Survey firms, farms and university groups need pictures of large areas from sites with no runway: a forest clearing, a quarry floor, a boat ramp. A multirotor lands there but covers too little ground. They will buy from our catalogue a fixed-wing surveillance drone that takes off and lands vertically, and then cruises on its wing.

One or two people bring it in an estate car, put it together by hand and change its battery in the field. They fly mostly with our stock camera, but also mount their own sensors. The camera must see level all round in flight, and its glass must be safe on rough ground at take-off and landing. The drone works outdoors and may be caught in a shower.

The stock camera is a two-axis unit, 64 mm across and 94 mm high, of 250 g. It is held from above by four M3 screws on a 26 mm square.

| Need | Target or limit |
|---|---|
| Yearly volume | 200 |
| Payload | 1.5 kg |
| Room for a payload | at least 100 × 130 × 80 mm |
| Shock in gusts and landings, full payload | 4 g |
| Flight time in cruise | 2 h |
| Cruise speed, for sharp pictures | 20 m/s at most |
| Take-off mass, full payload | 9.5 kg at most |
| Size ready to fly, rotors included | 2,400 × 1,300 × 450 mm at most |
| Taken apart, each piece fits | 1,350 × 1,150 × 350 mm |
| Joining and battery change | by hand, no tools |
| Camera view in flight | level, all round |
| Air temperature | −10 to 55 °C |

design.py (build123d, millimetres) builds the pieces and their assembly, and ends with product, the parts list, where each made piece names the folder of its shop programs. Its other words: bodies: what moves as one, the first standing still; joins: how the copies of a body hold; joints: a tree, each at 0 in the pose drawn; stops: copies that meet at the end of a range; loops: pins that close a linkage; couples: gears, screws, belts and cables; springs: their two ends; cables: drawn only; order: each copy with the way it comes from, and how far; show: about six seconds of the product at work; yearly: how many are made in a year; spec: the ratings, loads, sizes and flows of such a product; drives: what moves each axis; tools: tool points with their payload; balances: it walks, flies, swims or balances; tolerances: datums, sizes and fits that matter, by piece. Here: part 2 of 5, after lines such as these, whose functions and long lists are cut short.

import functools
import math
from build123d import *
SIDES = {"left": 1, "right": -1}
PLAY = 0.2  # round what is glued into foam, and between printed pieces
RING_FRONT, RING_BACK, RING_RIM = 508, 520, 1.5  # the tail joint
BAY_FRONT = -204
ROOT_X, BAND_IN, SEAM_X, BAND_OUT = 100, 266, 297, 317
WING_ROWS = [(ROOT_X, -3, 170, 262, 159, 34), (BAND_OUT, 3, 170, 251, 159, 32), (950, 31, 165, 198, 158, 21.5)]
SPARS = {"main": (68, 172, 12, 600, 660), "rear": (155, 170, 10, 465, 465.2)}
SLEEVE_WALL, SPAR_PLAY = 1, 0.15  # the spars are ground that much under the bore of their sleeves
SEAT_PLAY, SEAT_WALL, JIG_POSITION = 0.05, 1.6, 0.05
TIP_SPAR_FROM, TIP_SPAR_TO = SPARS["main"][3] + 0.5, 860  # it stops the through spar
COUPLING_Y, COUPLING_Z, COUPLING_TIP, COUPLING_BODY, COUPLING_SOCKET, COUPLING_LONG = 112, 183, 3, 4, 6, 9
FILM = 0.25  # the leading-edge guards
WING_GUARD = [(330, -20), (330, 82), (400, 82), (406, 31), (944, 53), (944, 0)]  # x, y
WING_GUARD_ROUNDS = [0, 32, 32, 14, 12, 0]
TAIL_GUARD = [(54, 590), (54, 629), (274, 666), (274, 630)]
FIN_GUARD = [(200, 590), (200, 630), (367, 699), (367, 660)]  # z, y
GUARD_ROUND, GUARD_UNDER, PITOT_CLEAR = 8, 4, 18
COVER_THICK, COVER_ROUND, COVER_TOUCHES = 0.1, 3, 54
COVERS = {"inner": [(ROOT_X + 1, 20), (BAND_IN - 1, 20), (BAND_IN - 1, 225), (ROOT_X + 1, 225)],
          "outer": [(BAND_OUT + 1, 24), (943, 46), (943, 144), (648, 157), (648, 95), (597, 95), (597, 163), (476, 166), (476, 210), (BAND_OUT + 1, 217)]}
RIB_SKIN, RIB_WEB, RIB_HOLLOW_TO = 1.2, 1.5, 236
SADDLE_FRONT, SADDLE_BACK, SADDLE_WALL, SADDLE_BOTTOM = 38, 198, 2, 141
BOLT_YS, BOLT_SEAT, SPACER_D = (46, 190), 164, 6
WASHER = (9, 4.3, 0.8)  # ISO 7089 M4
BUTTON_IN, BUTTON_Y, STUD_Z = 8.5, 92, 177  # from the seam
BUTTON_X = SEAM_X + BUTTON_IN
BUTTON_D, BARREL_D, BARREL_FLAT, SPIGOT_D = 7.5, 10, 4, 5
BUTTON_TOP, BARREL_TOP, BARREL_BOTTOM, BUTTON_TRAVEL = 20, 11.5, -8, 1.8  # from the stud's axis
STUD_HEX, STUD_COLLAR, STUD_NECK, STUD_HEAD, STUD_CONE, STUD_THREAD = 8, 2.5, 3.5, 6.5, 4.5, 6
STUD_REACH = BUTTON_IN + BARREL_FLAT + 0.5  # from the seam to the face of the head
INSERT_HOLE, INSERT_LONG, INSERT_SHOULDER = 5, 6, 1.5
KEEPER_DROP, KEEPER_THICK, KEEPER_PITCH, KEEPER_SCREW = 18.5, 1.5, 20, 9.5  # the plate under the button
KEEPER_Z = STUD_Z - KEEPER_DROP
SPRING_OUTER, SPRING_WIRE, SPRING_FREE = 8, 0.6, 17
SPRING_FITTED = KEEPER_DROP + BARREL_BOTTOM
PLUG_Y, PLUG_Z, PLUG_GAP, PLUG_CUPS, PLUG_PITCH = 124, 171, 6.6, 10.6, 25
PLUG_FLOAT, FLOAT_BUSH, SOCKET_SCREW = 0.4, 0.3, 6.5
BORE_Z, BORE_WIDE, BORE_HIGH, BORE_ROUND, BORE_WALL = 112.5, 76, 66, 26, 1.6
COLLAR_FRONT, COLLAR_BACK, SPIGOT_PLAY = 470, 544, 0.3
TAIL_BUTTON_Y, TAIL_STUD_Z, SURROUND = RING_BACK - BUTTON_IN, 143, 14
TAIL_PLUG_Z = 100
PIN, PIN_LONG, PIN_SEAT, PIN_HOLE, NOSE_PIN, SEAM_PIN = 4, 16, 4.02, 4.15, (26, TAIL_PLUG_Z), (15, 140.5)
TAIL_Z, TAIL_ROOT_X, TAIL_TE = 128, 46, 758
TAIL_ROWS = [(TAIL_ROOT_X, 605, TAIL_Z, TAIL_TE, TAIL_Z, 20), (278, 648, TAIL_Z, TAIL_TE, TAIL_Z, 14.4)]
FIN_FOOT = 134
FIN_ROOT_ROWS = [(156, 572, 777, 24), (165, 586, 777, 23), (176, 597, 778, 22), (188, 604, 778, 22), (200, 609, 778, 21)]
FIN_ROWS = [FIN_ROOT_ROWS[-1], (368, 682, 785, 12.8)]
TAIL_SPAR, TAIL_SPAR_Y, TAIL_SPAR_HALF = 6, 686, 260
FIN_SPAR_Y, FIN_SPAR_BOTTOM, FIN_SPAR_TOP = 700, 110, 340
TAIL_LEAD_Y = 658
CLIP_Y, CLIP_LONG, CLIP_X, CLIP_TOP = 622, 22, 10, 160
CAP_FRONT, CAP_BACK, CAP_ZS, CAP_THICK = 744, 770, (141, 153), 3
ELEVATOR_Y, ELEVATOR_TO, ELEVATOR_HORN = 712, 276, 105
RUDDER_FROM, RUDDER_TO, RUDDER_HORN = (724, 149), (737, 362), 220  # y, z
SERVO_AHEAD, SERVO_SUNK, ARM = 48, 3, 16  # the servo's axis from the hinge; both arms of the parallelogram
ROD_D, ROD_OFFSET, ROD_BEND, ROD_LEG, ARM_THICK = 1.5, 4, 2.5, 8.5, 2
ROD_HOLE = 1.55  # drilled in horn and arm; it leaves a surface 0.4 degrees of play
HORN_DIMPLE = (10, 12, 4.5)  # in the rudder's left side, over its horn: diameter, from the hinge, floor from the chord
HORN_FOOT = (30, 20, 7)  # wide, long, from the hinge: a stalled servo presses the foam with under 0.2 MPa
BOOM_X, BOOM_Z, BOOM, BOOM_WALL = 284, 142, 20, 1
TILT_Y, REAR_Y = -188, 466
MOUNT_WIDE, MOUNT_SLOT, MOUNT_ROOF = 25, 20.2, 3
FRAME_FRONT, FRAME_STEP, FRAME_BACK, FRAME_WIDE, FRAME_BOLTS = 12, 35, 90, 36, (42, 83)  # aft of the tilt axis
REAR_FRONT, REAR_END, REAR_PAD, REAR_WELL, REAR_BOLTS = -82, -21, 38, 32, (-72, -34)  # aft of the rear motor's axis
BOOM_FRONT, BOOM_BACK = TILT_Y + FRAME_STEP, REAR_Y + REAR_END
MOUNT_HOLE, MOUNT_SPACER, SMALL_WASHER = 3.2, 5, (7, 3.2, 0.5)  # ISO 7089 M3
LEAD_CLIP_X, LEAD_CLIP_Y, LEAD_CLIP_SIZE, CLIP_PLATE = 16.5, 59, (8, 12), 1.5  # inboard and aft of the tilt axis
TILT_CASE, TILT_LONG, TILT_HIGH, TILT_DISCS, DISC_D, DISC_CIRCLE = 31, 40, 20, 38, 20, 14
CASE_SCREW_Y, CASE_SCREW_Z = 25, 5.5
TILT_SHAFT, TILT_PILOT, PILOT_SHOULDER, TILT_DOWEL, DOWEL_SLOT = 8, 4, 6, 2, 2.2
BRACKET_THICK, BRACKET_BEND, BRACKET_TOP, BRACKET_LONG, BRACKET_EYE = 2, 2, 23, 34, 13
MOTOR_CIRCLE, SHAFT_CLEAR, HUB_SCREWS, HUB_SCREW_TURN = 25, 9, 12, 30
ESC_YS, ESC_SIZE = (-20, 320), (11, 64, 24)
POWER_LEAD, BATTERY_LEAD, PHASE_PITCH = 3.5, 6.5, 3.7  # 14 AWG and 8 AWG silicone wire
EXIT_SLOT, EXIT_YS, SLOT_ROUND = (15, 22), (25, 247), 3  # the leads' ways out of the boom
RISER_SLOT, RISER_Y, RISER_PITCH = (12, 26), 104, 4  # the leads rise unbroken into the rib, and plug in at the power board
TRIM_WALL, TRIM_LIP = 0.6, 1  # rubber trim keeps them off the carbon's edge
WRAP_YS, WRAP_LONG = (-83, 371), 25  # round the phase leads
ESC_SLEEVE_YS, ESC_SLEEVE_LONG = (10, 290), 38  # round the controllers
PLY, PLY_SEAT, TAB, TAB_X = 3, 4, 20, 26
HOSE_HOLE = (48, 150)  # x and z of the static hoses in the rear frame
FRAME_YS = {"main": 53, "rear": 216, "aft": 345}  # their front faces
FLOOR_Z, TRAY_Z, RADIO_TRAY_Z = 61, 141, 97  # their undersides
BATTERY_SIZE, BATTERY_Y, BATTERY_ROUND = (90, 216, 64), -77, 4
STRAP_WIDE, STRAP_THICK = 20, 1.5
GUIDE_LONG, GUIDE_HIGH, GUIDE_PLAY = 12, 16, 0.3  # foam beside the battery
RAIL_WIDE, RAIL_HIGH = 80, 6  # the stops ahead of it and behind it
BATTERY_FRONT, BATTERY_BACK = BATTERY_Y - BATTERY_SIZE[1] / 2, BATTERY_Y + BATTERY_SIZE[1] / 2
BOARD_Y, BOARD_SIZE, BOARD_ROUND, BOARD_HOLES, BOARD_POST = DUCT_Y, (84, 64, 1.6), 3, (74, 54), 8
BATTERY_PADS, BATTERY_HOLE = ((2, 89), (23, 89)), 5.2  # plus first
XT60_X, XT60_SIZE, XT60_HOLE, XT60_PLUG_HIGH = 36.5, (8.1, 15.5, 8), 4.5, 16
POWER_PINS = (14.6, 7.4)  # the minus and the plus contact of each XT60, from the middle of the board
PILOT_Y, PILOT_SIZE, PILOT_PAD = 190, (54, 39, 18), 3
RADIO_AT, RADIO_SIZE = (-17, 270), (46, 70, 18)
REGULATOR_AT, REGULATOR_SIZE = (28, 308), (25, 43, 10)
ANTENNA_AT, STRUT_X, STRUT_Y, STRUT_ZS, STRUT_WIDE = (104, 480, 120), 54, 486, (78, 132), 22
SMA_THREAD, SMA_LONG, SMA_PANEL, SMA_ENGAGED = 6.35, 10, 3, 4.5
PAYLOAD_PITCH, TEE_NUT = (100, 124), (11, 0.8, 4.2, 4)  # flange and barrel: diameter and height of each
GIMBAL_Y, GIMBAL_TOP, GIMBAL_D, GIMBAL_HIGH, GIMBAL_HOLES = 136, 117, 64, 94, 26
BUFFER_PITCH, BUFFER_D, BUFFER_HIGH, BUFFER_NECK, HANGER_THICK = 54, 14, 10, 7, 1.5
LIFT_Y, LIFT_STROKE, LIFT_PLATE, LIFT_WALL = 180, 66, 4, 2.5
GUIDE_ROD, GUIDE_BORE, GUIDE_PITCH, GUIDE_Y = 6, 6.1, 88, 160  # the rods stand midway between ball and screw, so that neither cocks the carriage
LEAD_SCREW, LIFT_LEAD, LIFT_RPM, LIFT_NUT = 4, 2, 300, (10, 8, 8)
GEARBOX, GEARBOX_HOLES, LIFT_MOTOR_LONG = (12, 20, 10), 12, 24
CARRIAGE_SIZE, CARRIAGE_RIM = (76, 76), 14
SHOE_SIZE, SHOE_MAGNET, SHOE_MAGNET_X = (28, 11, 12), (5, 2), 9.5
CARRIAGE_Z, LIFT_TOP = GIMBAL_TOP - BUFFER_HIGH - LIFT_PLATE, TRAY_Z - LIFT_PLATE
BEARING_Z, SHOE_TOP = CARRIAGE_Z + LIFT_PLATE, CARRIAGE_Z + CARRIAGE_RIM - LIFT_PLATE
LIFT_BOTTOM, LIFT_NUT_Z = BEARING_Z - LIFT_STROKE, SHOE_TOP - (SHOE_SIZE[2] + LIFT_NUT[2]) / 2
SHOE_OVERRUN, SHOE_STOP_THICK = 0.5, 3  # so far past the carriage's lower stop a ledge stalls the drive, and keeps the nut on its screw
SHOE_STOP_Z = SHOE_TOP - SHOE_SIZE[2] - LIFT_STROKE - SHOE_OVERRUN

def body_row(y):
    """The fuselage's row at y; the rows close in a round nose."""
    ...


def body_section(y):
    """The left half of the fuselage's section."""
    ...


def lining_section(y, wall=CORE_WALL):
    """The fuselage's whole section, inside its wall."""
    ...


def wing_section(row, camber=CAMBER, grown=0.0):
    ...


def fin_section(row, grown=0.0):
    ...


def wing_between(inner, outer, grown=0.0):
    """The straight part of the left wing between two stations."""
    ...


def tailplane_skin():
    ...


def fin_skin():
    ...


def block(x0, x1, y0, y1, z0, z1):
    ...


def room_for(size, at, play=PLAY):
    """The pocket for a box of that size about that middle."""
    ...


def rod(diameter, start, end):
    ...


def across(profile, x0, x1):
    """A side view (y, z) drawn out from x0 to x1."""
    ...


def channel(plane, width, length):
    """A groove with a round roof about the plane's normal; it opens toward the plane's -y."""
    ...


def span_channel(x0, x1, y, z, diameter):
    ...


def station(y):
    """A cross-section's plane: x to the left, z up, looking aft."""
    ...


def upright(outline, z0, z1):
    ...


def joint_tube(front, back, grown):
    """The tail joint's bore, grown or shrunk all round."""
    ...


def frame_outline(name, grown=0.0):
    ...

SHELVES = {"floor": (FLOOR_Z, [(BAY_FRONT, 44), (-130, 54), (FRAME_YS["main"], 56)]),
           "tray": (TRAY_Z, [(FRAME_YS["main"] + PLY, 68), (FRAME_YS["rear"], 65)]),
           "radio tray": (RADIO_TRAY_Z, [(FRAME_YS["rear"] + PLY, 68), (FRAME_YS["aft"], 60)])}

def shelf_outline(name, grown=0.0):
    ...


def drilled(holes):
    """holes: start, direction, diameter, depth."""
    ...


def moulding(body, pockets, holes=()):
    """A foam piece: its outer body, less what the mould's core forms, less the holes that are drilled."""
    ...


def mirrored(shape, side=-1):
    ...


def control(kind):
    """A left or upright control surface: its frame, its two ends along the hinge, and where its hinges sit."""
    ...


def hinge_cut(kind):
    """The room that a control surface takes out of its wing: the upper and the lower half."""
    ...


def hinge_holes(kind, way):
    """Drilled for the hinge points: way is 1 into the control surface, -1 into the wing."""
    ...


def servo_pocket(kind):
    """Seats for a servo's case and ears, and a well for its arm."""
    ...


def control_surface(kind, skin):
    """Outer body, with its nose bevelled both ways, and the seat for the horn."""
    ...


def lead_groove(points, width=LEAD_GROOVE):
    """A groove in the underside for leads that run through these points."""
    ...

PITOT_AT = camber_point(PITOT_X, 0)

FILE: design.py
def tailplane():
    upper, lower = hinge_cut("elevator")
    with BuildPart() as body:
        add(tailplane_skin())
        add(upper, mode=Mode.SUBTRACT)
    z = TAIL_Z - SERVO_SUNK
    pockets = [lower, servo_pocket("elevator"), span_channel(TAIL_ROOT_X - 4, TAIL_SPAR_HALF + 1, TAIL_SPAR_Y, TAIL_Z, TAIL_SPAR)]
    return body.part, pockets + lead_groove([(TAIL_ROOT_X - 2, TAIL_LEAD_Y, z), (ELEVATOR_HORN - 36, TAIL_LEAD_Y, z)]), hinge_holes("elevator", -1)


@functools.cache
def make_left_tailplane():
    return moulding(*tailplane())


def make_right_tailplane():
    return mirrored(make_left_tailplane())


def elevator():
    return *control_surface("elevator", tailplane_skin()), hinge_holes("elevator", 1)


def make_left_elevator():
    return moulding(*elevator())


def make_right_elevator():
    return mirrored(make_left_elevator())


def root_plate_slot(z, high=CAP_THICK):
    return block(-20, 20, CAP_FRONT - PLAY, CAP_BACK + PLAY, z - PLAY / 2, z + high + PLAY / 2)


def fin():
    """Drawn with servo, spar and lead in its left side, and mirrored: they lie in the right."""
    upper, lower = hinge_cut("rudder")
    with BuildPart() as body:
        add(fin_skin())
        add(upper, mode=Mode.SUBTRACT)
        add(block(-20, -CLIP_X, CLIP_Y - CLIP_LONG / 2 - PLAY, CLIP_Y + CLIP_LONG / 2 + PLAY, FIN_FOOT - 1, CLIP_TOP + PLAY), mode=Mode.SUBTRACT)
        add(root_plate_slot(CAP_ZS[0], 8), mode=Mode.SUBTRACT)
    spar = channel(Plane((0, FIN_SPAR_Y, FIN_FOOT - 4), (0, 1, 0), (0, 0, 1)), TAIL_SPAR + PLAY, FIN_SPAR_TOP - FIN_FOOT + 5)
    lead = block(0.5, 30, TAIL_LEAD_Y - 3, TAIL_LEAD_Y + 6, FIN_FOOT - 4, RUDDER_HORN - 34)
    return body.part, [lower, servo_pocket("rudder"), spar, lead], hinge_holes("rudder", -1)


def make_fin():
    return mirrored(moulding(*fin()))


def rudder():
    body, pockets = control_surface("rudder", fin_skin())
    diameter, aft, floor = HORN_DIMPLE
    return moulding(body, [root_plate_slot(CAP_ZS[1]), control("rudder")[0] * rod(diameter, (0, aft, floor), (0, aft, 20))]), pockets, hinge_holes("rudder", 1)


def make_rudder():
    return mirrored(moulding(*rudder()))


def guard(sections, plane, outline, rounds):
    """Film that wraps a leading edge, the same on both sides. sections(grown) gives the surface under it at its two ends."""
    with BuildPart() as film:
        loft(sections(FILM), ruled=True)
        with BuildPart(mode=Mode.SUBTRACT):
            loft(sections(0), ruled=True)
        with BuildSketch(plane):
            with BuildLine():
                FilletPolyline(*outline, radius=rounds, close=True)
            make_face()
        extrude(amount=400, both=True, mode=Mode.INTERSECT)
    return film.part


def leading_edge(side=1):
    """The frame of a wing's straight leading edge."""
    root, tip = (Vector(side * x, y, z) for x, y, z, *_ in WING_ROWS[1:])
    along = (tip - root).normalized() * side
    return Plane(root, along, along.cross(Vector(0, 1, 0)))


@functools.cache
def make_left_wing_guard():
    """Built about the leading edge. On the underside it ends just behind the nose."""
    edge, length = leading_edge(), WING_ROWS[-1][0] - BAND_OUT
    wrapped = guard(lambda grown: [wing_section(row, grown=grown) for row in WING_ROWS[1:]], Plane.XY, WING_GUARD, WING_GUARD_ROUNDS)
    with BuildPart() as film:
        add(edge.to_local_coords(wrapped))
        add(across([(GUARD_UNDER + 2, 0), (100, 0), (100, -20), (GUARD_UNDER - 7, -20)], 0, length), mode=Mode.SUBTRACT)
        with Locations(edge.to_local_coords(PITOT_AT)):
            Cylinder(PITOT_CLEAR / 2, 40, mode=Mode.SUBTRACT)
    return film.part


def make_right_wing_guard():
    return mirrored(make_left_wing_guard())


def make_tailplane_guard():
    return guard(lambda grown: [wing_section(row, 0, grown) for row in TAIL_ROWS], Plane.XY, TAIL_GUARD, [0, GUARD_ROUND, GUARD_ROUND, 0])


def make_fin_guard():
    return guard(lambda grown: [fin_section(row, grown) for row in FIN_ROWS], Plane.ZY, FIN_GUARD, [0, GUARD_ROUND, GUARD_ROUND, 0])


def make_channel_cover(name):
    with BuildPart() as cover:
        with BuildSketch() as outline:
            Polygon(*COVERS[name], align=None)
            fillet(outline.vertices(), COVER_ROUND)
        extrude(amount=COVER_THICK)
    return cover.part


def cover_place(name, side):
    """On the plane that touches the wing's underside along its front and at its inner rear corner; the right cover is the left one turned over."""
    under = lambda x, y: wing_between(x - 1, x + 1).find_intersection_points(Axis((x, y, 0), (0, 0, 1)))[0][0]
    (inner, _), (outer, _), *_, rear = COVERS[name]
    a, b, c = (sided(under(*at), side) for at in ((inner, COVER_TOUCHES), (outer, COVER_TOUCHES), rear))
    up = (b - a).cross(c - a).normalized() * side
    origin = Vector(0, 0, a.dot(up) / up.Z - COVER_THICK * (side > 0))
    return Plane(origin, Vector(0, side, 0).cross(up), up * side).location


# ---------------------------------------------------------------- printed nylon pieces

def rib_hollow(x0, x1):
    with BuildPart() as hollow:
        add(wing_between(x0, x1, -RIB_SKIN))
        add(block(x0 - 1, x1 + 1, -20, RIB_HOLLOW_TO, 140, 210), mode=Mode.INTERSECT)
    return hollow.part


def plug_seat(place, play=PLAY):
    """Recess and cut-out for a D-sub DE-9, about the face of its flange."""
    return [place * room_for((31, 12.6, PLUG_GAP + 1 - 2 * play), (0, 0, (PLUG_GAP - 1) / 2), play), place * room_for((19.2, 10.2, PLUG_CUPS), (0, 0, -PLUG_CUPS / 2), play)]


def socket_screws(place, diameter, longer=0.0):
    """The bosses or the pilot holes for a floating socket's two screws."""
    return [place * rod(diameter, (x, 0, -1), (x, 0, -SOCKET_SCREW - longer)) for x in (PLUG_PITCH / 2, -PLUG_PITCH / 2)]


def sleeve_seats(x, way):
    """A rib's two reamed holes, from its face at the seam."""
    return [(Vector(SEAM_X, y, z), Vector(way, 0, 0), d + 2 * SLEEVE_WALL + SEAT_PLAY, abs(x - SEAM_X) + 2) for y, z, d, *_ in SPARS.values()]


def insert_seat():
    """About a stud's seat, z the way that it points."""
    return [rod(INSERT_HOLE, (0, 0, -INSERT_SHOULDER - INSERT_LONG - 4), (0, 0, -INSERT_SHOULDER)), rod(4.2, (0, 0, -INSERT_SHOULDER - 1), (0, 0, 1))]


def latch_room():
    """About the crossing of button and stud, x the way that the stud comes in. A bore with a flat keeps the button from turning."""
    with BuildPart() as bores:
        with BuildSketch(Plane.XY.offset(-KEEPER_DROP)):
            Circle(BARREL_D / 2 + PLAY)
            with Locations((BARREL_FLAT + PLAY, 0)):
                Rectangle(4, BARREL_D, align=(Align.MIN, Align.CENTER), mode=Mode.SUBTRACT)
        extrude(amount=KEEPER_DROP + BARREL_TOP)
        add(rod(BUTTON_D + 2 * PLAY, (0, 0, 0), (0, 0, BUTTON_TOP + 3)))
        add(rod(STUD_HEAD + 1.2, (0, 0, 0), (BAND_OUT - BUTTON_X, 0, 0)))
        add(rod(STUD_HEX + 1.8, (-BUTTON_IN - 1, 0, 0), (-2, 0, 0)))
        add([rod(1.7, (0, y, -KEEPER_DROP - 1), (0, y, KEEPER_SCREW - KEEPER_DROP)) for y in (KEEPER_PITCH / 2, -KEEPER_PITCH / 2)])
    return bores.part


LATCHES = {**{f"{name} wing latch": Pos(side * BUTTON_X, BUTTON_Y, STUD_Z) * Rot(0, 0, 90 - 90 * side) for name, side in SIDES.items()},
           "tail latch": Pos(0, TAIL_BUTTON_Y, TAIL_STUD_Z) * Rot(0, 0, -90)}
STUDS = [place * Plane((-BUTTON_IN, 0, 0), (0, 1, 0), (1, 0, 0)).location for place in LATCHES.values()]
# Every D-sub, socket or plug, lies with its row of five contacts down
WING_SOCKETS, WING_PLUGS = ([Plane((side * (SEAM_X - way * PLUG_GAP / 2), PLUG_Y, PLUG_Z), (0, -side * way, 0), (side * way, 0, 0)).location for side in SIDES.values()] for way in (1, -1))
BOOM_RIB_HOLES, ROOT_RIB_HOLES = sleeve_seats(BAND_IN, -1), sleeve_seats(BAND_OUT, 1)


@functools.cache
def make_left_boom_rib():
    """The inner half of the band: it closes the inner wing, and carries the boom in a saddle."""
    half, boom_top = BOOM / 2 + PLAY, BOOM_Z + BOOM / 2
    with BuildPart() as rib:
        add(wing_between(BAND_IN, SEAM_X))
        add(block(BOOM_X - half - SADDLE_WALL, BOOM_X + half + SADDLE_WALL, SADDLE_FRONT, SADDLE_BACK, SADDLE_BOTTOM, BOLT_SEAT))
        add(block(BOOM_X - half, BOOM_X + half, SADDLE_FRONT - 1, SADDLE_BACK + 1, SADDLE_BOTTOM - 1, boom_top), mode=Mode.SUBTRACT)
        chamfer(rib.edges().filter_by(Axis.Y).group_by(Axis.Z)[0], 0.6)
        with BuildPart(mode=Mode.SUBTRACT):  # the inside
            add(rib_hollow(BAND_IN - 1, SEAM_X - RIB_WEB))
            add(block(BOOM_X - half + 0.5, BOOM_X + half - 0.5, BOLT_YS[0] + 6, BOLT_YS[1] - 6, boom_top - 1, BOLT_SEAT))
            for y, z, d, *_ in SPARS.values():
                add(rod(d + 2 * (SLEEVE_WALL + SEAT_WALL), (BAND_IN - 2, y, z), (SEAM_X, y, z)), mode=Mode.SUBTRACT)
            for y in BOLT_YS:
                add(rod(WASHER[0] + 0.6 + 2 * SEAT_WALL, (BOOM_X, y, boom_top), (BOOM_X, y, 200)), mode=Mode.SUBTRACT)
                add(block(BAND_IN - 2, SEAM_X, y - 1, y + 1, boom_top, 200), mode=Mode.SUBTRACT)
            add(rod(11, (SEAM_X - INSERT_SHOULDER - INSERT_LONG - 0.5, BUTTON_Y, STUD_Z), (SEAM_X, BUTTON_Y, STUD_Z)), mode=Mode.SUBTRACT)
            add(block(SEAM_X - PLUG_GAP, SEAM_X, PLUG_Y - 17.5, PLUG_Y + 17.5, PLUG_Z - 8.5, PLUG_Z + 8.5), mode=Mode.SUBTRACT)
            add(socket_screws(WING_SOCKETS[0], 5.5, 1), mode=Mode.SUBTRACT)
            add(rod(COUPLING_BODY + 4, (SEAM_X - COUPLING_LONG + 2, COUPLING_Y, COUPLING_Z), (SEAM_X, COUPLING_Y, COUPLING_Z)), mode=Mode.SUBTRACT)
        add(drilled(BOOM_RIB_HOLES), mode=Mode.SUBTRACT)
        for y in BOLT_YS:
            with Locations((BOOM_X, y, 200)):
                CounterBoreHole(SPACER_D / 2 + PLAY / 2, WASHER[0] / 2 + 0.3, 200 - BOLT_SEAT)
        add([STUDS[0] * hole for hole in insert_seat()], mode=Mode.SUBTRACT)
        add([*plug_seat(WING_SOCKETS[0], PLAY + PLUG_FLOAT), *socket_screws(WING_SOCKETS[0], 1.7, 2)], mode=Mode.SUBTRACT)
        add(rod(COUPLING_BODY + PLAY, (SEAM_X - COUPLING_LONG, COUPLING_Y, COUPLING_Z), (SEAM_X + 1, COUPLING_Y, COUPLING_Z)), mode=Mode.SUBTRACT)
    return rib.part


def make_right_boom_rib():
    return mirrored(make_left_boom_rib())


@functools.cache
def make_left_root_rib():
    """The outer half of the band: it closes the outer wing, and guides the latch button."""
    with BuildPart() as rib:
        add(wing_between(SEAM_X, BAND_OUT))
        with BuildSketch(Plane.XY.offset(KEEPER_Z)):  # the keeper plate's pad
            with Locations((BUTTON_X, BUTTON_Y)):
                RectangleRounded(14, KEEPER_PITCH + 8, 4)
        extrude(amount=4)
        with BuildPart(mode=Mode.SUBTRACT):  # the inside
            add(rib_hollow(SEAM_X + RIB_WEB, BAND_OUT + 1))
            for y, z, d, *_ in SPARS.values():
                add(rod(d + 2 * (SLEEVE_WALL + SEAT_WALL), (SEAM_X, y, z), (BAND_OUT + 2, y, z)), mode=Mode.SUBTRACT)
            add(block(SEAM_X, BUTTON_X + 7, BUTTON_Y - 7, BUTTON_Y + 7, 150, 200), mode=Mode.SUBTRACT)
            add(block(SEAM_X, BUTTON_X + 3, BUTTON_Y - KEEPER_PITCH / 2 - 3, BUTTON_Y + KEEPER_PITCH / 2 + 3, 150, KEEPER_Z + KEEPER_SCREW + 1.5), mode=Mode.SUBTRACT)
            add(block(SEAM_X, SEAM_X + PLUG_GAP, PLUG_Y - 17.5, PLUG_Y + 17.5, PLUG_Z - 8, PLUG_Z + 8), mode=Mode.SUBTRACT)
            add(rod(COUPLING_SOCKET + 3, (SEAM_X, COUPLING_Y, COUPLING_Z), (SEAM_X + COUPLING_LONG - 1, COUPLING_Y, COUPLING_Z)), mode=Mode.SUBTRACT)
            add(block(SEAM_X, BAND_OUT + 2, BOLT_YS[1] - 1, BOLT_YS[1] + 1, 150, 200), mode=Mode.SUBTRACT)
        add(drilled(ROOT_RIB_HOLES), mode=Mode.SUBTRACT)
        add(LATCHES["left wing latch"] * latch_room(), mode=Mode.SUBTRACT)
        add(plug_seat(WING_PLUGS[0]), mode=Mode.SUBTRACT)
        add(rod(COUPLING_SOCKET + PLAY, (SEAM_X - 1, COUPLING_Y, COUPLING_Z), (SEAM_X + COUPLING_LONG, COUPLING_Y, COUPLING_Z)), mode=Mode.SUBTRACT)
    return rib.part


def make_right_root_rib():
    return mirrored(make_left_root_rib())


def tail_plug_openings(y0, y1, play=PLAY):
    """A D-sub DE-9's cut-out, and a window over it."""
    return [room_for((19.2, y1 - y0, 10.2), (0, (y0 + y1) / 2, TAIL_PLUG_Z), play), block(-26, 26, y0, y1, TAIL_PLUG_Z + 12, TAIL_PLUG_Z + 36)]


SOCKET_FACE = COLLAR_FRONT + BORE_WALL + 1  # of the tail socket's flange
SPIGOT_FRONT = SOCKET_FACE + PLUG_GAP + 1
TAIL_SOCKET = Plane((0, SOCKET_FACE, TAIL_PLUG_Z), (1, 0, 0), (0, 1, 0)).location
SOCKETS = [*WING_SOCKETS, TAIL_SOCKET]
# Each pin stands half in the spigot: x, the y of the spigot's face, z
TAIL_PINS = [(side * x, y, z) for (x, z), y in ((NOSE_PIN, SPIGOT_FRONT), (SEAM_PIN, RING_BACK)) for side in SIDES.values()]
RING_HOLES = [(Vector(x, COLLAR_FRONT, z), Vector(0, 1, 0), PIN_HOLE, 14) for x, _, z in TAIL_PINS[:2]] + [(Vector(at), Vector(0, -1, 0), PIN_HOLE, 18) for at in TAIL_PINS[2:]]
SPIGOT_HOLES = [(Vector(at), Vector(0, 1, 0), PIN_SEAT, PIN_LONG / 2 + 5) for at in TAIL_PINS]
LATCH_BOSS_HALF = KEEPER_PITCH / 2 + 4


def make_tail_ring():
    """The black ring on the fuselage's end, which takes the tail's spigot and guides its latch button."""
    keeper, boss_front = TAIL_STUD_Z - KEEPER_DROP, TAIL_BUTTON_Y - SURROUND / 2
    with BuildPart() as ring:
        loft([body_section(y) for y in (RING_FRONT, RING_BACK)], ruled=True)
        mirror(about=Plane.YZ)
        with BuildPart(mode=Mode.SUBTRACT):  # a groove in its hidden face
            extrude(lining_section(RING_BACK, RING_RIM).translate((0, -RIB_WEB, 0)), RING_BACK - RING_FRONT, dir=(0, -1, 0))
            add(block(-LATCH_BOSS_HALF - 1, LATCH_BOSS_HALF + 1, RING_FRONT - 2, RING_BACK, BORE_Z, 170), mode=Mode.SUBTRACT)
        add(joint_tube(COLLAR_FRONT, RING_BACK, BORE_WALL))
        add(joint_tube(COLLAR_FRONT + BORE_WALL, RING_BACK + 1, 0), mode=Mode.SUBTRACT)
        add(socket_screws(TAIL_SOCKET, 5.5, 1))
        add([*tail_plug_openings(COLLAR_FRONT - SOCKET_SCREW, SOCKET_FACE, PLAY + PLUG_FLOAT), *socket_screws(TAIL_SOCKET, 1.7, 2)], mode=Mode.SUBTRACT)
        add(rod(SURROUND, (0, TAIL_BUTTON_Y, TAIL_STUD_Z), (0, TAIL_BUTTON_Y, body_row(RING_FRONT)[3] + 0.2)))
        add(block(-LATCH_BOSS_HALF, LATCH_BOSS_HALF, boss_front - 0.5, RING_BACK, keeper, BORE_Z + BORE_HIGH / 2 + 1))
        add([rod(10, (x, COLLAR_FRONT + 1, z), (x, y - 0.5, z)) for x, y, z in TAIL_PINS[:2]])
        add([rod(10.5, (x, boss_front - 0.5, z), (x, y, z)) for x, y, z in TAIL_PINS[2:]])
        add(LATCHES["tail latch"] * latch_room(), mode=Mode.SUBTRACT)
        for x in (KEEPER_PITCH / 2, -KEEPER_PITCH / 2):  # the driver's way to the keeper screws
            add(rod(5, (x, TAIL_BUTTON_Y, 50), (x, TAIL_BUTTON_Y, BORE_Z)), mode=Mode.SUBTRACT)
        add(drilled(RING_HOLES), mode=Mode.SUBTRACT)
    return ring.part


def make_tail_spigot():
    """Glued into the tail cone; a slot in its top passes the latch's boss."""
    slot_half, boss = SEAM_PIN[0] + 6, PIN_LONG / 2 + 2
    with BuildPart() as spigot:
        add(joint_tube(SPIGOT_FRONT, RING_BACK, -SPIGOT_PLAY))
        chamfer(spigot.faces().sort_by(Axis.Y)[0].edges(), 0.8)
        add(joint_tube(RING_BACK, COLLAR_BACK, BORE_WALL))
        add(joint_tube(SPIGOT_FRONT + BORE_WALL, RING_BACK + 3, -SPIGOT_PLAY - BORE_WALL), mode=Mode.SUBTRACT)
        add(joint_tube(RING_BACK + 2, COLLAR_BACK + 1, BORE_WALL - RIB_SKIN), mode=Mode.SUBTRACT)
        add(tail_plug_openings(SPIGOT_FRONT - 1, SPIGOT_FRONT + 3), mode=Mode.SUBTRACT)
        add(block(-slot_half, slot_half, SPIGOT_FRONT - 1, RING_BACK, BORE_Z + 4, 150), mode=Mode.SUBTRACT)
        with BuildPart():  # the seat of the stud and of the rear pins
            add(block(-slot_half - 2, slot_half + 2, RING_BACK, RING_BACK + boss, SEAM_PIN[1] - 5, 150))
            add(joint_tube(RING_BACK, COLLAR_BACK, BORE_WALL - 0.5), mode=Mode.INTERSECT)
        add([rod(10, (x, y, z), (x, y + boss, z)) for x, y, z in TAIL_PINS[:2]])
        add(drilled(SPIGOT_HOLES), mode=Mode.SUBTRACT)
        add([STUDS[2] * hole for hole in insert_seat()], mode=Mode.SUBTRACT)
    return spigot.part


def make_antenna_strut():
    """A foot on the fuselage's side, and a truss over an arched web, which hold the antenna clear of it."""
    x, y, z = ANTENNA_AT
    low, high = STRUT_ZS
    chords = [(Vector(STRUT_X + 2, STRUT_Y + dy, high - 11), Vector(x - 5, y + dy / 2, z - 1.7)) for dy in (-7, 7)]
    on_chords = lambda share: [a + (b - a) * share for a, b in chords]
    with BuildPart() as strut:
        with BuildSketch(Plane.YZ.offset(STRUT_X)):
            with Locations((STRUT_Y, (low + high) / 2)):
                RectangleRounded(STRUT_WIDE, high - low + 6, 3)
            with Locations((STRUT_Y, high - 4)):
                RectangleRounded(STRUT_WIDE - 8, 8, 2, mode=Mode.SUBTRACT)
        extrude(amount=3)
        with BuildSketch(Plane.XY.offset(z)):
            with Locations((x, y)):
                Circle(7.5)
        extrude(amount=-SMA_PANEL)
        add([rod(3, *chord) for chord in chords])
        add([rod(2, *on_chords(share)) for share in (0.3, 0.6)])  # rungs
        with BuildSketch(station(y + 2)):
            with BuildLine():
                Polyline((x - 5, z - 34), (x - 5, z - 22), (STRUT_X + 1, z - 25), (STRUT_X + 1, low))
                ThreePointArc((STRUT_X + 1, low), ((STRUT_X + x) / 2, z - 31), (x - 5, z - 34))
            make_face()
        extrude(amount=1.5, both=True)
        add([rod(2.4, (STRUT_X + 12, y + 2, z - 27), end) for end in on_chords(0.45)])  # braces
        with BuildSketch(Plane.XY.offset(z - 21)):  # a collar steadies the antenna
            with Locations((x, y)):
                Circle(7.5)
        extrude(amount=-14)
        add(rod(11.4, (x, y, z - 40), (x, y, z - SMA_PANEL)), mode=Mode.SUBTRACT)
        add(rod(6.5, (x, y, z - 4), (x, y, z + 4)), mode=Mode.SUBTRACT)  # SMA bulkhead hole
    return strut.part


def make_fin_clip():
    """Ties the fin's root to the tail cone."""
    with BuildPart() as clip:
        with BuildSketch(Plane.YZ.offset(CLIP_X)):
            with Locations((CLIP_Y, (FIN_FOOT + CLIP_TOP) / 2)):
                RectangleRounded(CLIP_LONG, CLIP_TOP - FIN_FOOT, 2)
        extrude(amount=3)
        with BuildSketch(Plane.XY.offset(149)):
            with Locations((CLIP_X + 4, CLIP_Y + 4)):
                RectangleRounded(7, CLIP_LONG - 8, 2)
        extrude(amount=2)
    return clip.part


def make_rudder_root_plate():
    with BuildPart() as plate:
        extrude(Pos(0, 0, -FIN_ROOT_ROWS[0][0]) * fin_section(FIN_ROOT_ROWS[0], 0.4), CAP_THICK, dir=(0, 0, 1))
        add(block(-20, 20, CAP_FRONT, CAP_BACK, -1, CAP_THICK + 1), mode=Mode.INTERSECT)
    return plate.part


HORN_HOLE = (Vector(ARM_THICK / 2, 0, -ARM), Vector(-1, 0, 0), ROD_HOLE, ARM_THICK + 2)


def make_control_horn():
    """Built about the hinge line; its eye lies straight under it."""
    wide, long, start = HORN_FOOT
    with BuildPart() as horn:
        add(block(-wide / 2, wide / 2, start, start + long, -4.5, -1))
        with BuildSketch(Plane.YZ):
            Polygon((start, -4), (-1.5, -ARM + 2.5), (2, -ARM - 2.2), (start + long, -6), (start + long, -4), align=None)
            with Locations((0, -ARM)):
                Circle(3.2)
        extrude(amount=ARM_THICK / 2, both=True)
        add(drilled([HORN_HOLE]), mode=Mode.SUBTRACT)
    return horn.part

def make_lead_clip():
    """Built about its screw, at the boom's middle height: it holds the three phase leads against the tilt frame's cheek."""
    wide, long = LEAD_CLIP_SIZE
    with BuildPart() as clip:
        add(block(-wide / 2, wide / 2, -long / 2, long / 2, 2 - BOOM / 2, MOUNT_TOP))
        fillet(clip.edges().filter_by(Axis.Z).group_by(Axis.X)[0], 3)
        add(block(wide / 2 - PHASE_PITCH, wide, -long, long, -1.5 * PHASE_PITCH, 1.5 * PHASE_PITCH), mode=Mode.SUBTRACT)
        with Locations((0, 0, MOUNT_TOP)):
            Hole(1.1, 6.2)
    return clip.part


def corners(x, y, wide, long):
    return [(x + a * wide / 2, y + b * long / 2) for a in (1, -1) for b in (1, -1)]


BUFFERS, PAYLOAD_SCREWS = corners(0, GIMBAL_Y, BUFFER_PITCH, BUFFER_PITCH), corners(0, GIMBAL_Y, *PAYLOAD_PITCH)
GUIDES, GEARBOX_SCREWS = [(side * GUIDE_PITCH / 2, GUIDE_Y) for side in SIDES.values()], [(0, LIFT_Y + way * GEARBOX_HOLES / 2) for way in (1, -1)]
GUIDE_FOOT, GEARBOX_SEAT, BEARING_R = LIFT_BOTTOM - 3, LIFT_TOP + 2, GUIDE_ROD / 2 + LIFT_WALL
SHOE_MAGNETS = [(side * SHOE_MAGNET_X, LIFT_Y) for side in SIDES.values()]
CARRIAGE_HOLES = [(Vector(x, y, LIFT_TOP), Vector(0, 0, -1), GUIDE_BORE, LIFT_TOP - CARRIAGE_Z + 3) for x, y in GUIDES]


def make_lift_frame():
    """It hangs on the payload mount: two plates that hold the guide rods and stop the carriage, joined by four legs; the rear two keep the shoe from turning."""
    (wide, long), inner, outer = PAYLOAD_PITCH, CARRIAGE_SIZE[0] / 2 + 1, GUIDE_PITCH / 2 + BEARING_R
    back, leg = LIFT_Y + SHOE_SIZE[1] / 2 + 0.5, 6
    with BuildPart() as lift:
        with BuildSketch(Plane.XY.offset(LIFT_TOP)):
            with Locations((0, GIMBAL_Y)):
                RectangleRounded(wide + 12, long + 12, 6)
            with Locations((0, GUIDE_Y - 8)):
                RectangleRounded(wide - 14, GUIDE_Y - GIMBAL_Y + long / 2 - 10, 6, align=(Align.CENTER, Align.MAX), mode=Mode.SUBTRACT)
            with Locations((0, back + leg)):
                RectangleRounded(wide - 14, 30, 2, align=(Align.CENTER, Align.MIN), mode=Mode.SUBTRACT)
            with Locations((-24, GUIDE_Y + 11), (24, GUIDE_Y + 11)):
                RectangleRounded(24, 22, 5, mode=Mode.SUBTRACT)
        extrude(amount=LIFT_PLATE)
        with BuildSketch(Plane.XY.offset(LIFT_BOTTOM)):
            with Locations((0, back + leg)):
                RectangleRounded(2 * outer, back + leg - GUIDE_Y + BEARING_R, 2, align=(Align.CENTER, Align.MAX))
            with Locations((0, back)):
                Rectangle(2 * inner, LIFT_Y - GIMBAL_Y, align=(Align.CENTER, Align.MAX), mode=Mode.SUBTRACT)
        extrude(amount=-LIFT_PLATE)
        with BuildSketch(Plane.XY.offset(LIFT_BOTTOM)):
            with Locations(*[(x + math.copysign(1, x), y + BEARING_R + 6) for x, y in GUIDES]):
                RectangleRounded(leg, 10, 1)
            with Locations(*[(side * (SHOE_SIZE[0] - leg) / 2, back + leg / 2) for side in SIDES.values()]):
                RectangleRounded(leg, leg, 1)
        extrude(amount=LIFT_TOP - LIFT_BOTTOM)
        with BuildSketch(Plane.YZ):  # the shoe's ledge
            toe, under = LIFT_Y - LIFT_NUT[1] / 2, SHOE_STOP_Z - SHOE_STOP_THICK
            Polygon((toe, under), (back + leg, under), (back + leg, LIFT_BOTTOM), (back, LIFT_BOTTOM), (back, SHOE_STOP_Z), (toe, SHOE_STOP_Z), align=None)
        extrude(amount=SHOE_SIZE[0] / 2, both=True)
        with Locations(*[(x, y, TRAY_Z) for x, y in PAYLOAD_SCREWS]):
            CounterBoreHole(1.7, TEE_NUT[2] / 2 + PLAY, TEE_NUT[3] - PLY + 0.4, LIFT_PLATE)
        with Locations(*[(x, y, TRAY_Z) for x, y in GEARBOX_SCREWS]):
            CounterBoreHole(1.45, 2.7, TRAY_Z - GEARBOX_SEAT, LIFT_PLATE)
        with Locations(*[(x, y, TRAY_Z) for x, y in GUIDES]):
            Hole(GUIDE_ROD / 2 + PLAY, TRAY_Z - GUIDE_FOOT)
    return lift.part


def spindle_slot(z0, z1, way):
    """It passes the lead screw, and is open that way along y."""
    with BuildSketch() as slot:
        with Locations((0, LIFT_Y + way * 5)):
            SlotCenterToCenter(10, LEAD_SCREW + 1, rotation=90)
    return upright(slot.sketch, z0, z1)


def shoe_magnet_seats(way):
    return [rod(SHOE_MAGNET[0] + PLAY, (x, y, SHOE_TOP), (x, y, SHOE_TOP + way * SHOE_MAGNET[1])) for x, y in SHOE_MAGNETS]


def make_lift_carriage():
    """A rimmed tray round the gimbal's base, two long bearings, and a tongue that lies on the shoe."""
    (wide, long), (shoe_wide, shoe_long, _) = CARRIAGE_SIZE, SHOE_SIZE
    with BuildPart() as carriage:
        with BuildSketch(Plane.XY.offset(CARRIAGE_Z)):
            with Locations((0, GIMBAL_Y)):
                RectangleRounded(wide, long, 9)
        extrude(amount=CARRIAGE_RIM)
        with BuildSketch(Plane.XY.offset(BEARING_Z)):
            with Locations((0, GUIDE_Y)):
                Rectangle(GUIDE_PITCH, 2 * BEARING_R - 2)
        extrude(amount=CARRIAGE_RIM - LIFT_PLATE)
        with BuildSketch(Plane.XY.offset(BEARING_Z)):
            with Locations((0, GIMBAL_Y)):
                RectangleRounded(wide - 4, long - 4, 7)
        extrude(amount=CARRIAGE_RIM, mode=Mode.SUBTRACT)
        with BuildSketch(Plane.XY.offset(BEARING_Z)):
            with Locations(*GUIDES):
                Circle(BEARING_R)
        extrude(amount=LIFT_TOP - BEARING_Z)
        add(block(-shoe_wide / 2, shoe_wide / 2, GIMBAL_Y + long / 2 - 1, LIFT_Y + shoe_long / 2 - 0.5, SHOE_TOP, SHOE_TOP + LIFT_PLATE))
        with Locations((0, GIMBAL_Y, BEARING_Z)):
            Hole(GIMBAL_D / 2 - 2, LIFT_PLATE)
        with Locations(*[Plane((x, y, CARRIAGE_Z), z_dir=(0, 0, -1)) for x, y in BUFFERS]):
            CounterBoreHole(BUFFER_NECK / 2, BUFFER_NECK / 2 + 2, LIFT_PLATE - HANGER_THICK, LIFT_PLATE)
        add([spindle_slot(SHOE_TOP, LIFT_TOP, 1), *shoe_magnet_seats(1), *drilled(CARRIAGE_HOLES)], mode=Mode.SUBTRACT)
    return carriage.part


def make_lift_shoe():
    """It holds the lead screw's nut, and its back slides along the frame's rear legs."""
    (nut_wide, nut_long, nut_high), (_, long, high) = LIFT_NUT, SHOE_SIZE
    with BuildPart() as shoe:
        with Locations((0, LIFT_Y, SHOE_TOP - high / 2)):
            Box(*SHOE_SIZE)
        fillet(shoe.edges().filter_by(Axis.Z), 1)
        add(block(-nut_wide / 2 - PLAY, nut_wide / 2 + PLAY, LIFT_Y - long, LIFT_Y + nut_long / 2 + PLAY, LIFT_NUT_Z - 0.1, LIFT_NUT_Z + nut_high + 0.1), mode=Mode.SUBTRACT)
        add([spindle_slot(SHOE_TOP - high, SHOE_TOP, -1), *shoe_magnet_seats(-1)], mode=Mode.SUBTRACT)
    return shoe.part


# ---------------------------------------------------------------- plywood frames and trays

def tab_slots(shelf):
    with BuildSketch() as slots:
        with Locations(*[(way * TAB_X, SHELVES[shelf][0] + PLY / 2) for way in (1, -1)]):
            Rectangle(TAB + PLAY, PLY + PLAY)
    return slots.sketch


def frame(name, shelves, windows):
    """windows: x and z of the middle, width, height, corner radius."""
    with BuildPart() as plate:
        with BuildSketch():
            add(frame_outline(name))
            for shelf in shelves:
                add(tab_slots(shelf), mode=Mode.SUBTRACT)
            for x, z, wide, high, radius in windows:
                with Locations((x, z)):
                    RectangleRounded(wide, high, radius, mode=Mode.SUBTRACT)
        extrude(amount=PLY)
    return plate.part


def make_main_frame():
    return frame("main", ("floor", "tray"), [(33, 102.5, 58, 63, 12), (-33, 102.5, 58, 63, 12), (0, 158, 68, 18, 6)])


def make_rear_frame():
    return frame("rear", ("tray", "radio tray"), [(0, 120.5, 116, 30, 10), (0, 76, 96, 30, 14), (0, 155.5, 76, 13, 5),
                                                  (HOSE_HOLE[0], HOSE_HOLE[1], 7, 7, 3), (-HOSE_HOLE[0], HOSE_HOLE[1], 7, 7, 3)])


def make_aft_frame():
    return frame("aft", ("radio tray",), [(0, 127, 92, 42, 20), (0, 78, 76, 27, 13)])


def shelf(name, tab_ys, windows, holes=()):
    """holes: x, y, diameter."""
    with BuildPart() as plate:
        with BuildSketch():
            add(shelf_outline(name))
            with Locations(*[(way * TAB_X, y + PLY / 2) for way in (1, -1) for y in tab_ys]):
                Rectangle(TAB, PLY)
            for x, y, wide, long, radius in windows:
                with Locations((x, y)):
                    RectangleRounded(wide, long, radius, mode=Mode.SUBTRACT)
            for x, y, diameter in holes:
                with Locations((x, y)):
                    Circle(diameter / 2, mode=Mode.SUBTRACT)
        extrude(amount=PLY)
    return plate.part


BOARD_POSTS, RAIL_BACKS = corners(0, BOARD_Y, *BOARD_HOLES), (BATTERY_FRONT - GUIDE_PLAY, BATTERY_BACK + GUIDE_PLAY + PLY)
XT60_ATS = corners(0, BOARD_Y, 2 * XT60_X, sum(POWER_PINS))


def make_battery_floor():
    """With slots for the strap and the stops; the cooling air rises through its end windows."""
    slots = [(way * (BATTERY_SIZE[0] + STRAP_THICK) / 2, BATTERY_Y, 3.5, STRAP_WIDE + 2 * PLAY, 0.6) for way in (1, -1)]
    slots += [(way * TAB_X, y - PLY / 2, TAB + 1, PLY + PLAY, 0.2) for way in (1, -1) for y in RAIL_BACKS]
    windows = [(0, BATTERY_Y + way * 55, 68, 88, 14) for way in (1, -1)] + [(0, BAY_FRONT + 8, 60, 8, 3), (0, FRAME_YS["main"] - 9, 60, 10, 4)]
    return shelf("floor", [FRAME_YS["main"]], slots + windows)


def make_battery_stop():
    with BuildPart() as stop:
        with BuildSketch():
            Rectangle(RAIL_WIDE, RAIL_HIGH, align=(Align.CENTER, Align.MIN))
            with GridLocations(2 * TAB_X, 0, 2, 1):
                Rectangle(TAB, PLY, align=(Align.CENTER, Align.MAX))
        extrude(amount=PLY)
    return stop.part


def make_avionics_tray():
    """It carries the payload on four tee nuts near its glued edges; the camera lift's lead comes down through its smallest window."""
    windows = [(way * 18, 114, 26, 88, 8) for way in (1, -1)] + [(way * 52, 113, 12, 36, 5) for way in (1, -1)] + [(0, PILOT_Y, 34, 22, 6), (35, 201, 12, 14, 4)]
    holes = [(x, y, 3.2) for x, y in BOARD_POSTS] + [(x, y, TEE_NUT[2]) for x, y in PAYLOAD_SCREWS]
    return shelf("tray", [FRAME_YS["main"], FRAME_YS["rear"]], windows, holes)


def make_radio_tray():
    return shelf("radio tray", [FRAME_YS["rear"], FRAME_YS["aft"]], [(-20, 324, 60, 28, 8), (34, 252, 44, 54, 8), (*RADIO_AT, 30, 52, 8), (*REGULATOR_AT, 13, 27, 5)])


def make_power_board():
    """Current sensor, distribution, and the 5 V and 12 V supplies."""
    wide, long, thick = BOARD_SIZE
    with BuildPart() as board:
        with BuildSketch():
            RectangleRounded(wide, long, BOARD_ROUND)
            with GridLocations(*BOARD_HOLES, 2, 2):
                Circle(1.6, mode=Mode.SUBTRACT)
            with Locations(*[(x, y - BOARD_Y) for x, y in BATTERY_PADS]):
                Circle(BATTERY_HOLE / 2, mode=Mode.SUBTRACT)
            with Locations(*[at for pin in POWER_PINS for at in corners(0, 0, 2 * XT60_X, 2 * pin)]):
                Circle(XT60_HOLE / 2, mode=Mode.SUBTRACT)
        extrude(amount=thick)
    return board.part


# ---------------------------------------------------------------- metal pieces

def on_circle(diameter, count=4, start=45):
    return [(diameter / 2 * math.cos(math.radians(start + 360 * k / count)), diameter / 2 * math.sin(math.radians(start + 360 * k / count))) for k in range(count)]


MOUNT_TOP = BOOM / 2 + MOUNT_ROOF
FRAME_TAPER, FRAME_CORNER, MOUNT_BLEND = 12, 4.5, 8  # length over which the tilt frame narrows; radius of its inside corners; of the outside blends


def tilt_frame_plans():
    """The outline, and the room in the underside."""
    narrow = FRAME_STEP + 2 + FRAME_TAPER
    side = [(FRAME_WIDE / 2, FRAME_FRONT), (FRAME_WIDE / 2, FRAME_STEP + 2), (MOUNT_WIDE / 2, narrow), (MOUNT_WIDE / 2, FRAME_BACK)]
    with BuildSketch() as outline:
        Polygon(*side, *[(-x, y) for x, y in reversed(side)], align=None)
        fillet(outline.vertices().filter_by_position(Axis.Y, FRAME_STEP, narrow + 1), MOUNT_BLEND)
    with BuildSketch() as inside:
        with Locations((0, FRAME_STEP)):
            RectangleRounded(TILT_CASE + 0.2, FRAME_STEP + 6, FRAME_CORNER, align=(Align.CENTER, Align.MAX))
        Rectangle(MOUNT_SLOT, FRAME_BACK + 14, align=(Align.CENTER, Align.MIN))
    return outline.sketch, inside.sketch


def rear_mount_plans():
    with BuildSketch() as outline:
        Circle(REAR_PAD / 2)
        Rectangle(MOUNT_WIDE, -REAR_FRONT, align=(Align.CENTER, Align.MAX))
        fillet(outline.vertices().filter_by_position(Axis.Y, -REAR_PAD / 2, -5), MOUNT_BLEND)
    with BuildSketch() as inside:
        Circle(REAR_WELL / 2)
        Rectangle(MOUNT_SLOT, 18 - REAR_FRONT, align=(Align.CENTER, Align.MAX))
    return outline.sketch, inside.sketch


MOTOR_HOLE, SERVO_HOLE = 3.4, 2.9
# Holes through the tilt frame's cheeks: y, z, diameter, and half the width there; through the roofs: diameter, places
FRAME_HOLES = [(CASE_SCREW_Y, z, SERVO_HOLE, FRAME_WIDE / 2) for z in (CASE_SCREW_Z, -CASE_SCREW_Z)]
FRAME_ROOF_HOLES = [(SERVO_HOLE, [(0, CASE_SCREW_Y)]), (MOUNT_HOLE, [(0, y) for y in FRAME_BOLTS])]
REAR_ROOF_HOLES = [(SHAFT_CLEAR, [(0, 0)]), (MOTOR_HOLE, on_circle(MOTOR_CIRCLE)), (MOUNT_HOLE, [(0, y) for y in REAR_BOLTS])]  # the motor's four M3 on a 25 circle


def saddle(outline, inside, roof_holes, cheek_holes=()):
    """A milled channel that sits over the boom."""
    with BuildPart() as mount:
        extrude(Pos(0, 0, -BOOM / 2) * outline, BOOM / 2 + MOUNT_TOP, dir=(0, 0, 1))
        extrude(Pos(0, 0, -BOOM / 2) * inside, BOOM, dir=(0, 0, 1), mode=Mode.SUBTRACT)
        for diameter, places in roof_holes:
            with Locations(*[(x, y, MOUNT_TOP) for x, y in places]):
                Hole(diameter / 2)
        for y, z, diameter, half in cheek_holes:
            add(rod(diameter, (-half, y, z), (half, y, z)), mode=Mode.SUBTRACT)
    return mount.part


def make_tilt_frame():
    """Built about the tilt axis: it holds the servo by its flanks, and sits over the boom's nose."""
    return saddle(*tilt_frame_plans(), FRAME_ROOF_HOLES, FRAME_HOLES)


def make_rear_motor_mount():
    """Built about the motor's axis: a saddle for the boom's end, and a pad with a well for the motor's screws."""
    return saddle(*rear_mount_plans(), REAR_ROOF_HOLES)


def make_clip_plate():
    """It lies under the heads of the tilt frame's bolts, and its ear carries the lead clip; the right one is turned over."""
    front, back = FRAME_BOLTS
    with BuildPart() as plate:
        with BuildSketch() as outline:
            with Locations((0, (front + back) / 2)):
                Rectangle(BOOM + 2, back - front + 12)
            with Locations((0, LEAD_CLIP_Y)):
                Rectangle(LEAD_CLIP_X + LEAD_CLIP_SIZE[0] / 2 + 0.5, LEAD_CLIP_SIZE[1], align=(Align.MAX, Align.CENTER))
            fillet(outline.vertices(), 3)
            with Locations((0, front), (0, back), (-LEAD_CLIP_X, LEAD_CLIP_Y)):
                Circle(MOUNT_HOLE / 2, mode=Mode.SUBTRACT)
        extrude(amount=CLIP_PLATE)
    return plate.part


CHEEK_SHOULDER = BRACKET_TOP - BRACKET_BEND - BRACKET_THICK - 6  # where the tilt bracket's cheeks start to taper


def bracket_cheek(top):
    """About the tilt axis, up to that height."""
    half = BRACKET_LONG / 2
    with BuildSketch() as cheek:
        Circle(BRACKET_EYE)
        Polygon((BRACKET_EYE, 0), (half, CHEEK_SHOULDER), (half, top), (-half, top), (-half, CHEEK_SHOULDER), (-BRACKET_EYE, 0), align=None)
        with PolarLocations(DISC_CIRCLE / 2, 4, 45):  # the servo disc's four M2.5 on a 14 circle
            Circle(SERVO_HOLE / 2, mode=Mode.SUBTRACT)
        with Locations((0, -(DISC_CIRCLE / 2 + BRACKET_EYE) / 2 - 1)):  # for the dowel
            SlotCenterToCenter(BRACKET_EYE - DISC_CIRCLE / 2 + 2, DOWEL_SLOT, rotation=90, mode=Mode.SUBTRACT)
    return cheek.sketch


def motor_holes():
    with BuildSketch() as holes:
        Circle(SHAFT_CLEAR / 2)
        with PolarLocations(MOTOR_CIRCLE / 2, 4, 45):  # the motor's four M3 on a 25 circle
            Circle(MOTOR_HOLE / 2)
    return holes.sketch


# For the shoulder screws; they are reamed in line after bending
BRACKET_HALF = TILT_DISCS / 2 + BRACKET_THICK
BRACKET_HOLES = [(Vector(way * BRACKET_HALF, 0, 0), Vector(-way, 0, 0), TILT_PILOT, BRACKET_THICK + 4) for way in (1, -1)]


def make_tilt_bracket():
    """Built about the tilt axis: a U that carries the motor over the servo's two discs. The idler disc floats, and takes up the bends' scatter."""
    with BuildPart() as bracket:
        with BuildSketch(Plane.XZ):
            with Locations((0, BRACKET_TOP)):
                RectangleRounded(2 * BRACKET_HALF, 60, BRACKET_BEND + BRACKET_THICK, align=(Align.CENTER, Align.MAX))
            with Locations((0, BRACKET_TOP - BRACKET_THICK)):
                RectangleRounded(TILT_DISCS, 70, BRACKET_BEND, align=(Align.CENTER, Align.MAX), mode=Mode.SUBTRACT)
        extrude(amount=BRACKET_LONG / 2, both=True)
        extrude(Plane.YZ * bracket_cheek(BRACKET_TOP), BRACKET_HALF, both=True, mode=Mode.INTERSECT)
        extrude(Pos(0, 0, BRACKET_TOP) * motor_holes(), BRACKET_THICK, dir=(0, 0, -1), mode=Mode.SUBTRACT)
        add(drilled(BRACKET_HOLES), mode=Mode.SUBTRACT)
    return bracket.part


def make_gimbal_hanger():
    """The gimbal hangs under it, and it stands on four damper balls."""
    with BuildPart() as plate:
        with BuildSketch():
            RectangleRounded(BUFFER_PITCH + 12, BUFFER_PITCH + 12, 6)
            Circle(7, mode=Mode.SUBTRACT)
            for pitch, diameter in ((BUFFER_PITCH, BUFFER_NECK), (GIMBAL_HOLES, 3.4)):
                with GridLocations(pitch, pitch, 2, 2):
                    Circle(diameter / 2, mode=Mode.SUBTRACT)
            with GridLocations(0, 48, 1, 2):
                SlotOverall(36, 8, mode=Mode.SUBTRACT)
            with GridLocations(48, 0, 2, 1):
                SlotOverall(36, 8, rotation=90, mode=Mode.SUBTRACT)
        extrude(amount=HANGER_THICK)
    return plate.part


def make_keeper_plate():
    """The latch spring's seat and the button's lower stop."""
    with BuildPart() as plate:
        with BuildSketch():
            RectangleRounded(13, KEEPER_PITCH + 8, 4)
            with GridLocations(0, KEEPER_PITCH, 1, 2):
                Circle(1.25, mode=Mode.SUBTRACT)
        extrude(amount=KEEPER_THICK)
    return plate.part


SPIGOT_END = BUTTON_TRAVEL - KEEPER_DROP
# radius, z: from the button's top to the spigot that guides the spring
BUTTON_PROFILE = [(BUTTON_D / 2 - 0.5, BUTTON_TOP), (BUTTON_D / 2, BUTTON_TOP - 0.5), (BUTTON_D / 2, BARREL_TOP), (BARREL_D / 2 - 0.4, BARREL_TOP),
                  (BARREL_D / 2, BARREL_TOP - 0.4), (BARREL_D / 2, BARREL_BOTTOM), (SPIGOT_D / 2, BARREL_BOTTOM), (SPIGOT_D / 2, SPIGOT_END)]
LATCH_EYE = 7.6


def make_latch_button():
    """The lower edge of its eye stands behind the stud's head; pressed down, the eye lets the head pass."""
    with BuildPart() as button:
        with BuildSketch(Plane.XZ):
            Polygon((0, BUTTON_TOP), *BUTTON_PROFILE, (0, SPIGOT_END), align=None)
        revolve(axis=Axis.Z)
        add(block(BARREL_FLAT, BARREL_D, -BARREL_D, BARREL_D, SPIGOT_END, BUTTON_TOP), mode=Mode.SUBTRACT)
        with BuildSketch(Plane.YZ):
            with Locations((0, BUTTON_TRAVEL)):
                Circle(LATCH_EYE / 2)
        extrude(amount=BARREL_D, both=True, mode=Mode.SUBTRACT)
    return button.part


STUD_RELIEF, STUD_TIP = 1.5, 2
STUD_END = STUD_REACH + 1.5 + STUD_CONE


def make_latch_stud():
    """Its cone presses the button down as wing or tail goes on; it is set in its insert with thread lock."""
    with BuildPart() as stud:
        with BuildSketch(Plane.XZ):
            Polygon((0, -STUD_THREAD), (1.5, -STUD_THREAD), (2, 0.5 - STUD_THREAD), (2, -STUD_RELIEF), (1.5, -STUD_RELIEF), (1.5, 0), (0, 0), align=None)
            Polygon((0, STUD_COLLAR), (STUD_NECK / 2, STUD_COLLAR), (STUD_NECK / 2, STUD_REACH), (STUD_HEAD / 2, STUD_REACH),
                    (STUD_HEAD / 2, STUD_END - STUD_CONE), (STUD_TIP / 2, STUD_END), (0, STUD_END), align=None)
        revolve(axis=Axis.Z)
        with BuildSketch():
            RegularPolygon(STUD_HEX / 2, 6, major_radius=False)
        extrude(amount=STUD_COLLAR)
    return stud.part


def tube(outside, inside, length):
    with BuildPart() as part:
        with BuildSketch():
            Circle(outside / 2)
            Circle(inside / 2, mode=Mode.SUBTRACT)
        extrude(amount=length)
    return part.part


def make_latch_spring():
    return tube(SPRING_OUTER, SPRING_OUTER - 2 * SPRING_WIRE, SPRING_FITTED)


ROD_LONG = math.hypot(SERVO_AHEAD, SERVO_SUNK)


def make_pushrod():
    """A wire with a leg at each end."""
    with BuildPart() as wire:
        with BuildLine() as path:
            FilletPolyline((ROD_OFFSET - ROD_LEG, 0), (ROD_OFFSET, 0), (ROD_OFFSET, ROD_LONG), (ROD_OFFSET - ROD_LEG, ROD_LONG), radius=ROD_BEND)
        with BuildSketch(Plane.YZ.offset(ROD_OFFSET - ROD_LEG)):
            Circle(ROD_D / 2)
        sweep(path=path.wire())
    return wire.part


# ---------------------------------------------------------------- bought: tubes

def spanwise_tube(outside, inside, x0, x1):
    with BuildPart() as part:
        with BuildSketch(Plane.YZ.offset(x0)):
            Circle(outside / 2)
            Circle(inside / 2, mode=Mode.SUBTRACT)
        extrude(amount=x1 - x0)
        chamfer(part.edges().filter_by(GeomType.CIRCLE), 0.3)
    return part.part


def make_spar(name):
    _, _, d, half, _ = SPARS[name]
    return spanwise_tube(d - SPAR_PLAY, d - 2, -half, half)


def make_centre_sleeve(name):
    d = SPARS[name][2]
    return spanwise_tube(d + 2 * SLEEVE_WALL, d, -SEAM_X, SEAM_X)


def make_outer_sleeve(name):
    _, _, d, _, end = SPARS[name]
    return spanwise_tube(d + 2 * SLEEVE_WALL, d, 0, end - SEAM_X)


def make_tip_spar():
    d = SPARS["main"][2]
    return spanwise_tube(d - SPAR_PLAY, d - 2, 0, TIP_SPAR_TO - TIP_SPAR_FROM)


MOUNT_BOLT_YS = [TILT_Y + y for y in FRAME_BOLTS] + [REAR_Y + y for y in REAR_BOLTS]


def make_boom(side):
    """Built about its own axis. One slot lets the leads in from the wing, and two let them out to the controllers."""
    with BuildPart() as boom:
        with BuildSketch(station(BOOM_BACK)):
            RectangleRounded(BOOM, BOOM, 1.5)
            RectangleRounded(BOOM - 2 * BOOM_WALL, BOOM - 2 * BOOM_WALL, 0.5, mode=Mode.SUBTRACT)
        extrude(amount=BOOM_BACK - BOOM_FRONT)
        for ys, hole, spacer in ((BOLT_YS, WASHER[1], SPACER_D), (MOUNT_BOLT_YS, MOUNT_HOLE, MOUNT_SPACER)):
            with Locations(*[(0, y, BOOM / 2) for y in ys]):
                Hole(hole / 2)
            with Locations(*[(0, y, 0) for y in ys]):
                Hole(spacer / 2 + 0.05, BOOM / 2)
        with BuildSketch():
            with Locations((0, RISER_Y)):
                RectangleRounded(*RISER_SLOT, SLOT_ROUND)
        extrude(amount=BOOM, mode=Mode.SUBTRACT)
        with BuildSketch(Plane.YZ):
            with Locations(*[(y, 0) for y in EXIT_YS]):
                RectangleRounded(*EXIT_SLOT, SLOT_ROUND, rotation=90)
        extrude(amount=-side * BOOM, mode=Mode.SUBTRACT)
    return boom.part


def make_grommet(slot):
    """A ring of edge trim in one of the boom's slots; z = 0 is the middle of the wall."""
    grown = lambda by: (slot[0] + 2 * by, slot[1] + 2 * by, SLOT_ROUND + by)
    with BuildPart() as trim:
        with BuildSketch():
            RectangleRounded(*grown(TRIM_LIP))
            RectangleRounded(*grown(-TRIM_WALL), mode=Mode.SUBTRACT)
        extrude(amount=BOOM_WALL / 2 + TRIM_WALL, both=True)
        with BuildSketch():
            RectangleRounded(*grown(2 * TRIM_LIP))
            RectangleRounded(*grown(0), mode=Mode.SUBTRACT)
        extrude(amount=BOOM_WALL / 2, both=True, mode=Mode.SUBTRACT)
    return trim.part


def wrap(outline, radius, length):
    with BuildPart() as sleeve:
        with BuildSketch(Plane.XZ) as section:
            Polygon(*outline, *[(x, -z) for x, z in reversed(outline)], align=None)
            fillet(section.vertices(), radius)
            inside = section.face()
            offset(amount=0.8)
            add(inside, mode=Mode.SUBTRACT)
        extrude(amount=length / 2, both=True)
    return sleeve.part


def make_boom_sleeve():
    """It ties the phase leads to the boom's inboard face, and opens for a change of motor."""
    half = BOOM / 2 + 0.02
    return wrap([(half, half), (-half, half), (-half - 7, 6)], 1.5, WRAP_LONG)


def make_controller_sleeve():
    """It is wrapped round the boom, a controller's end and its supply leads."""
    half, (thick, _, high) = BOOM / 2 + 0.02, ESC_SIZE
    return wrap([(half, half), (4 - half, half), (-half, high / 2 + 0.02), (-half - thick, high / 2 + 0.02)], 1.5, ESC_SLEEVE_LONG)


# ---------------------------------------------------------------- bought: motors and propellers

MOTOR_SHAFT, BEARING_TUBE, BELL_RIM = 5, 15, 0.8
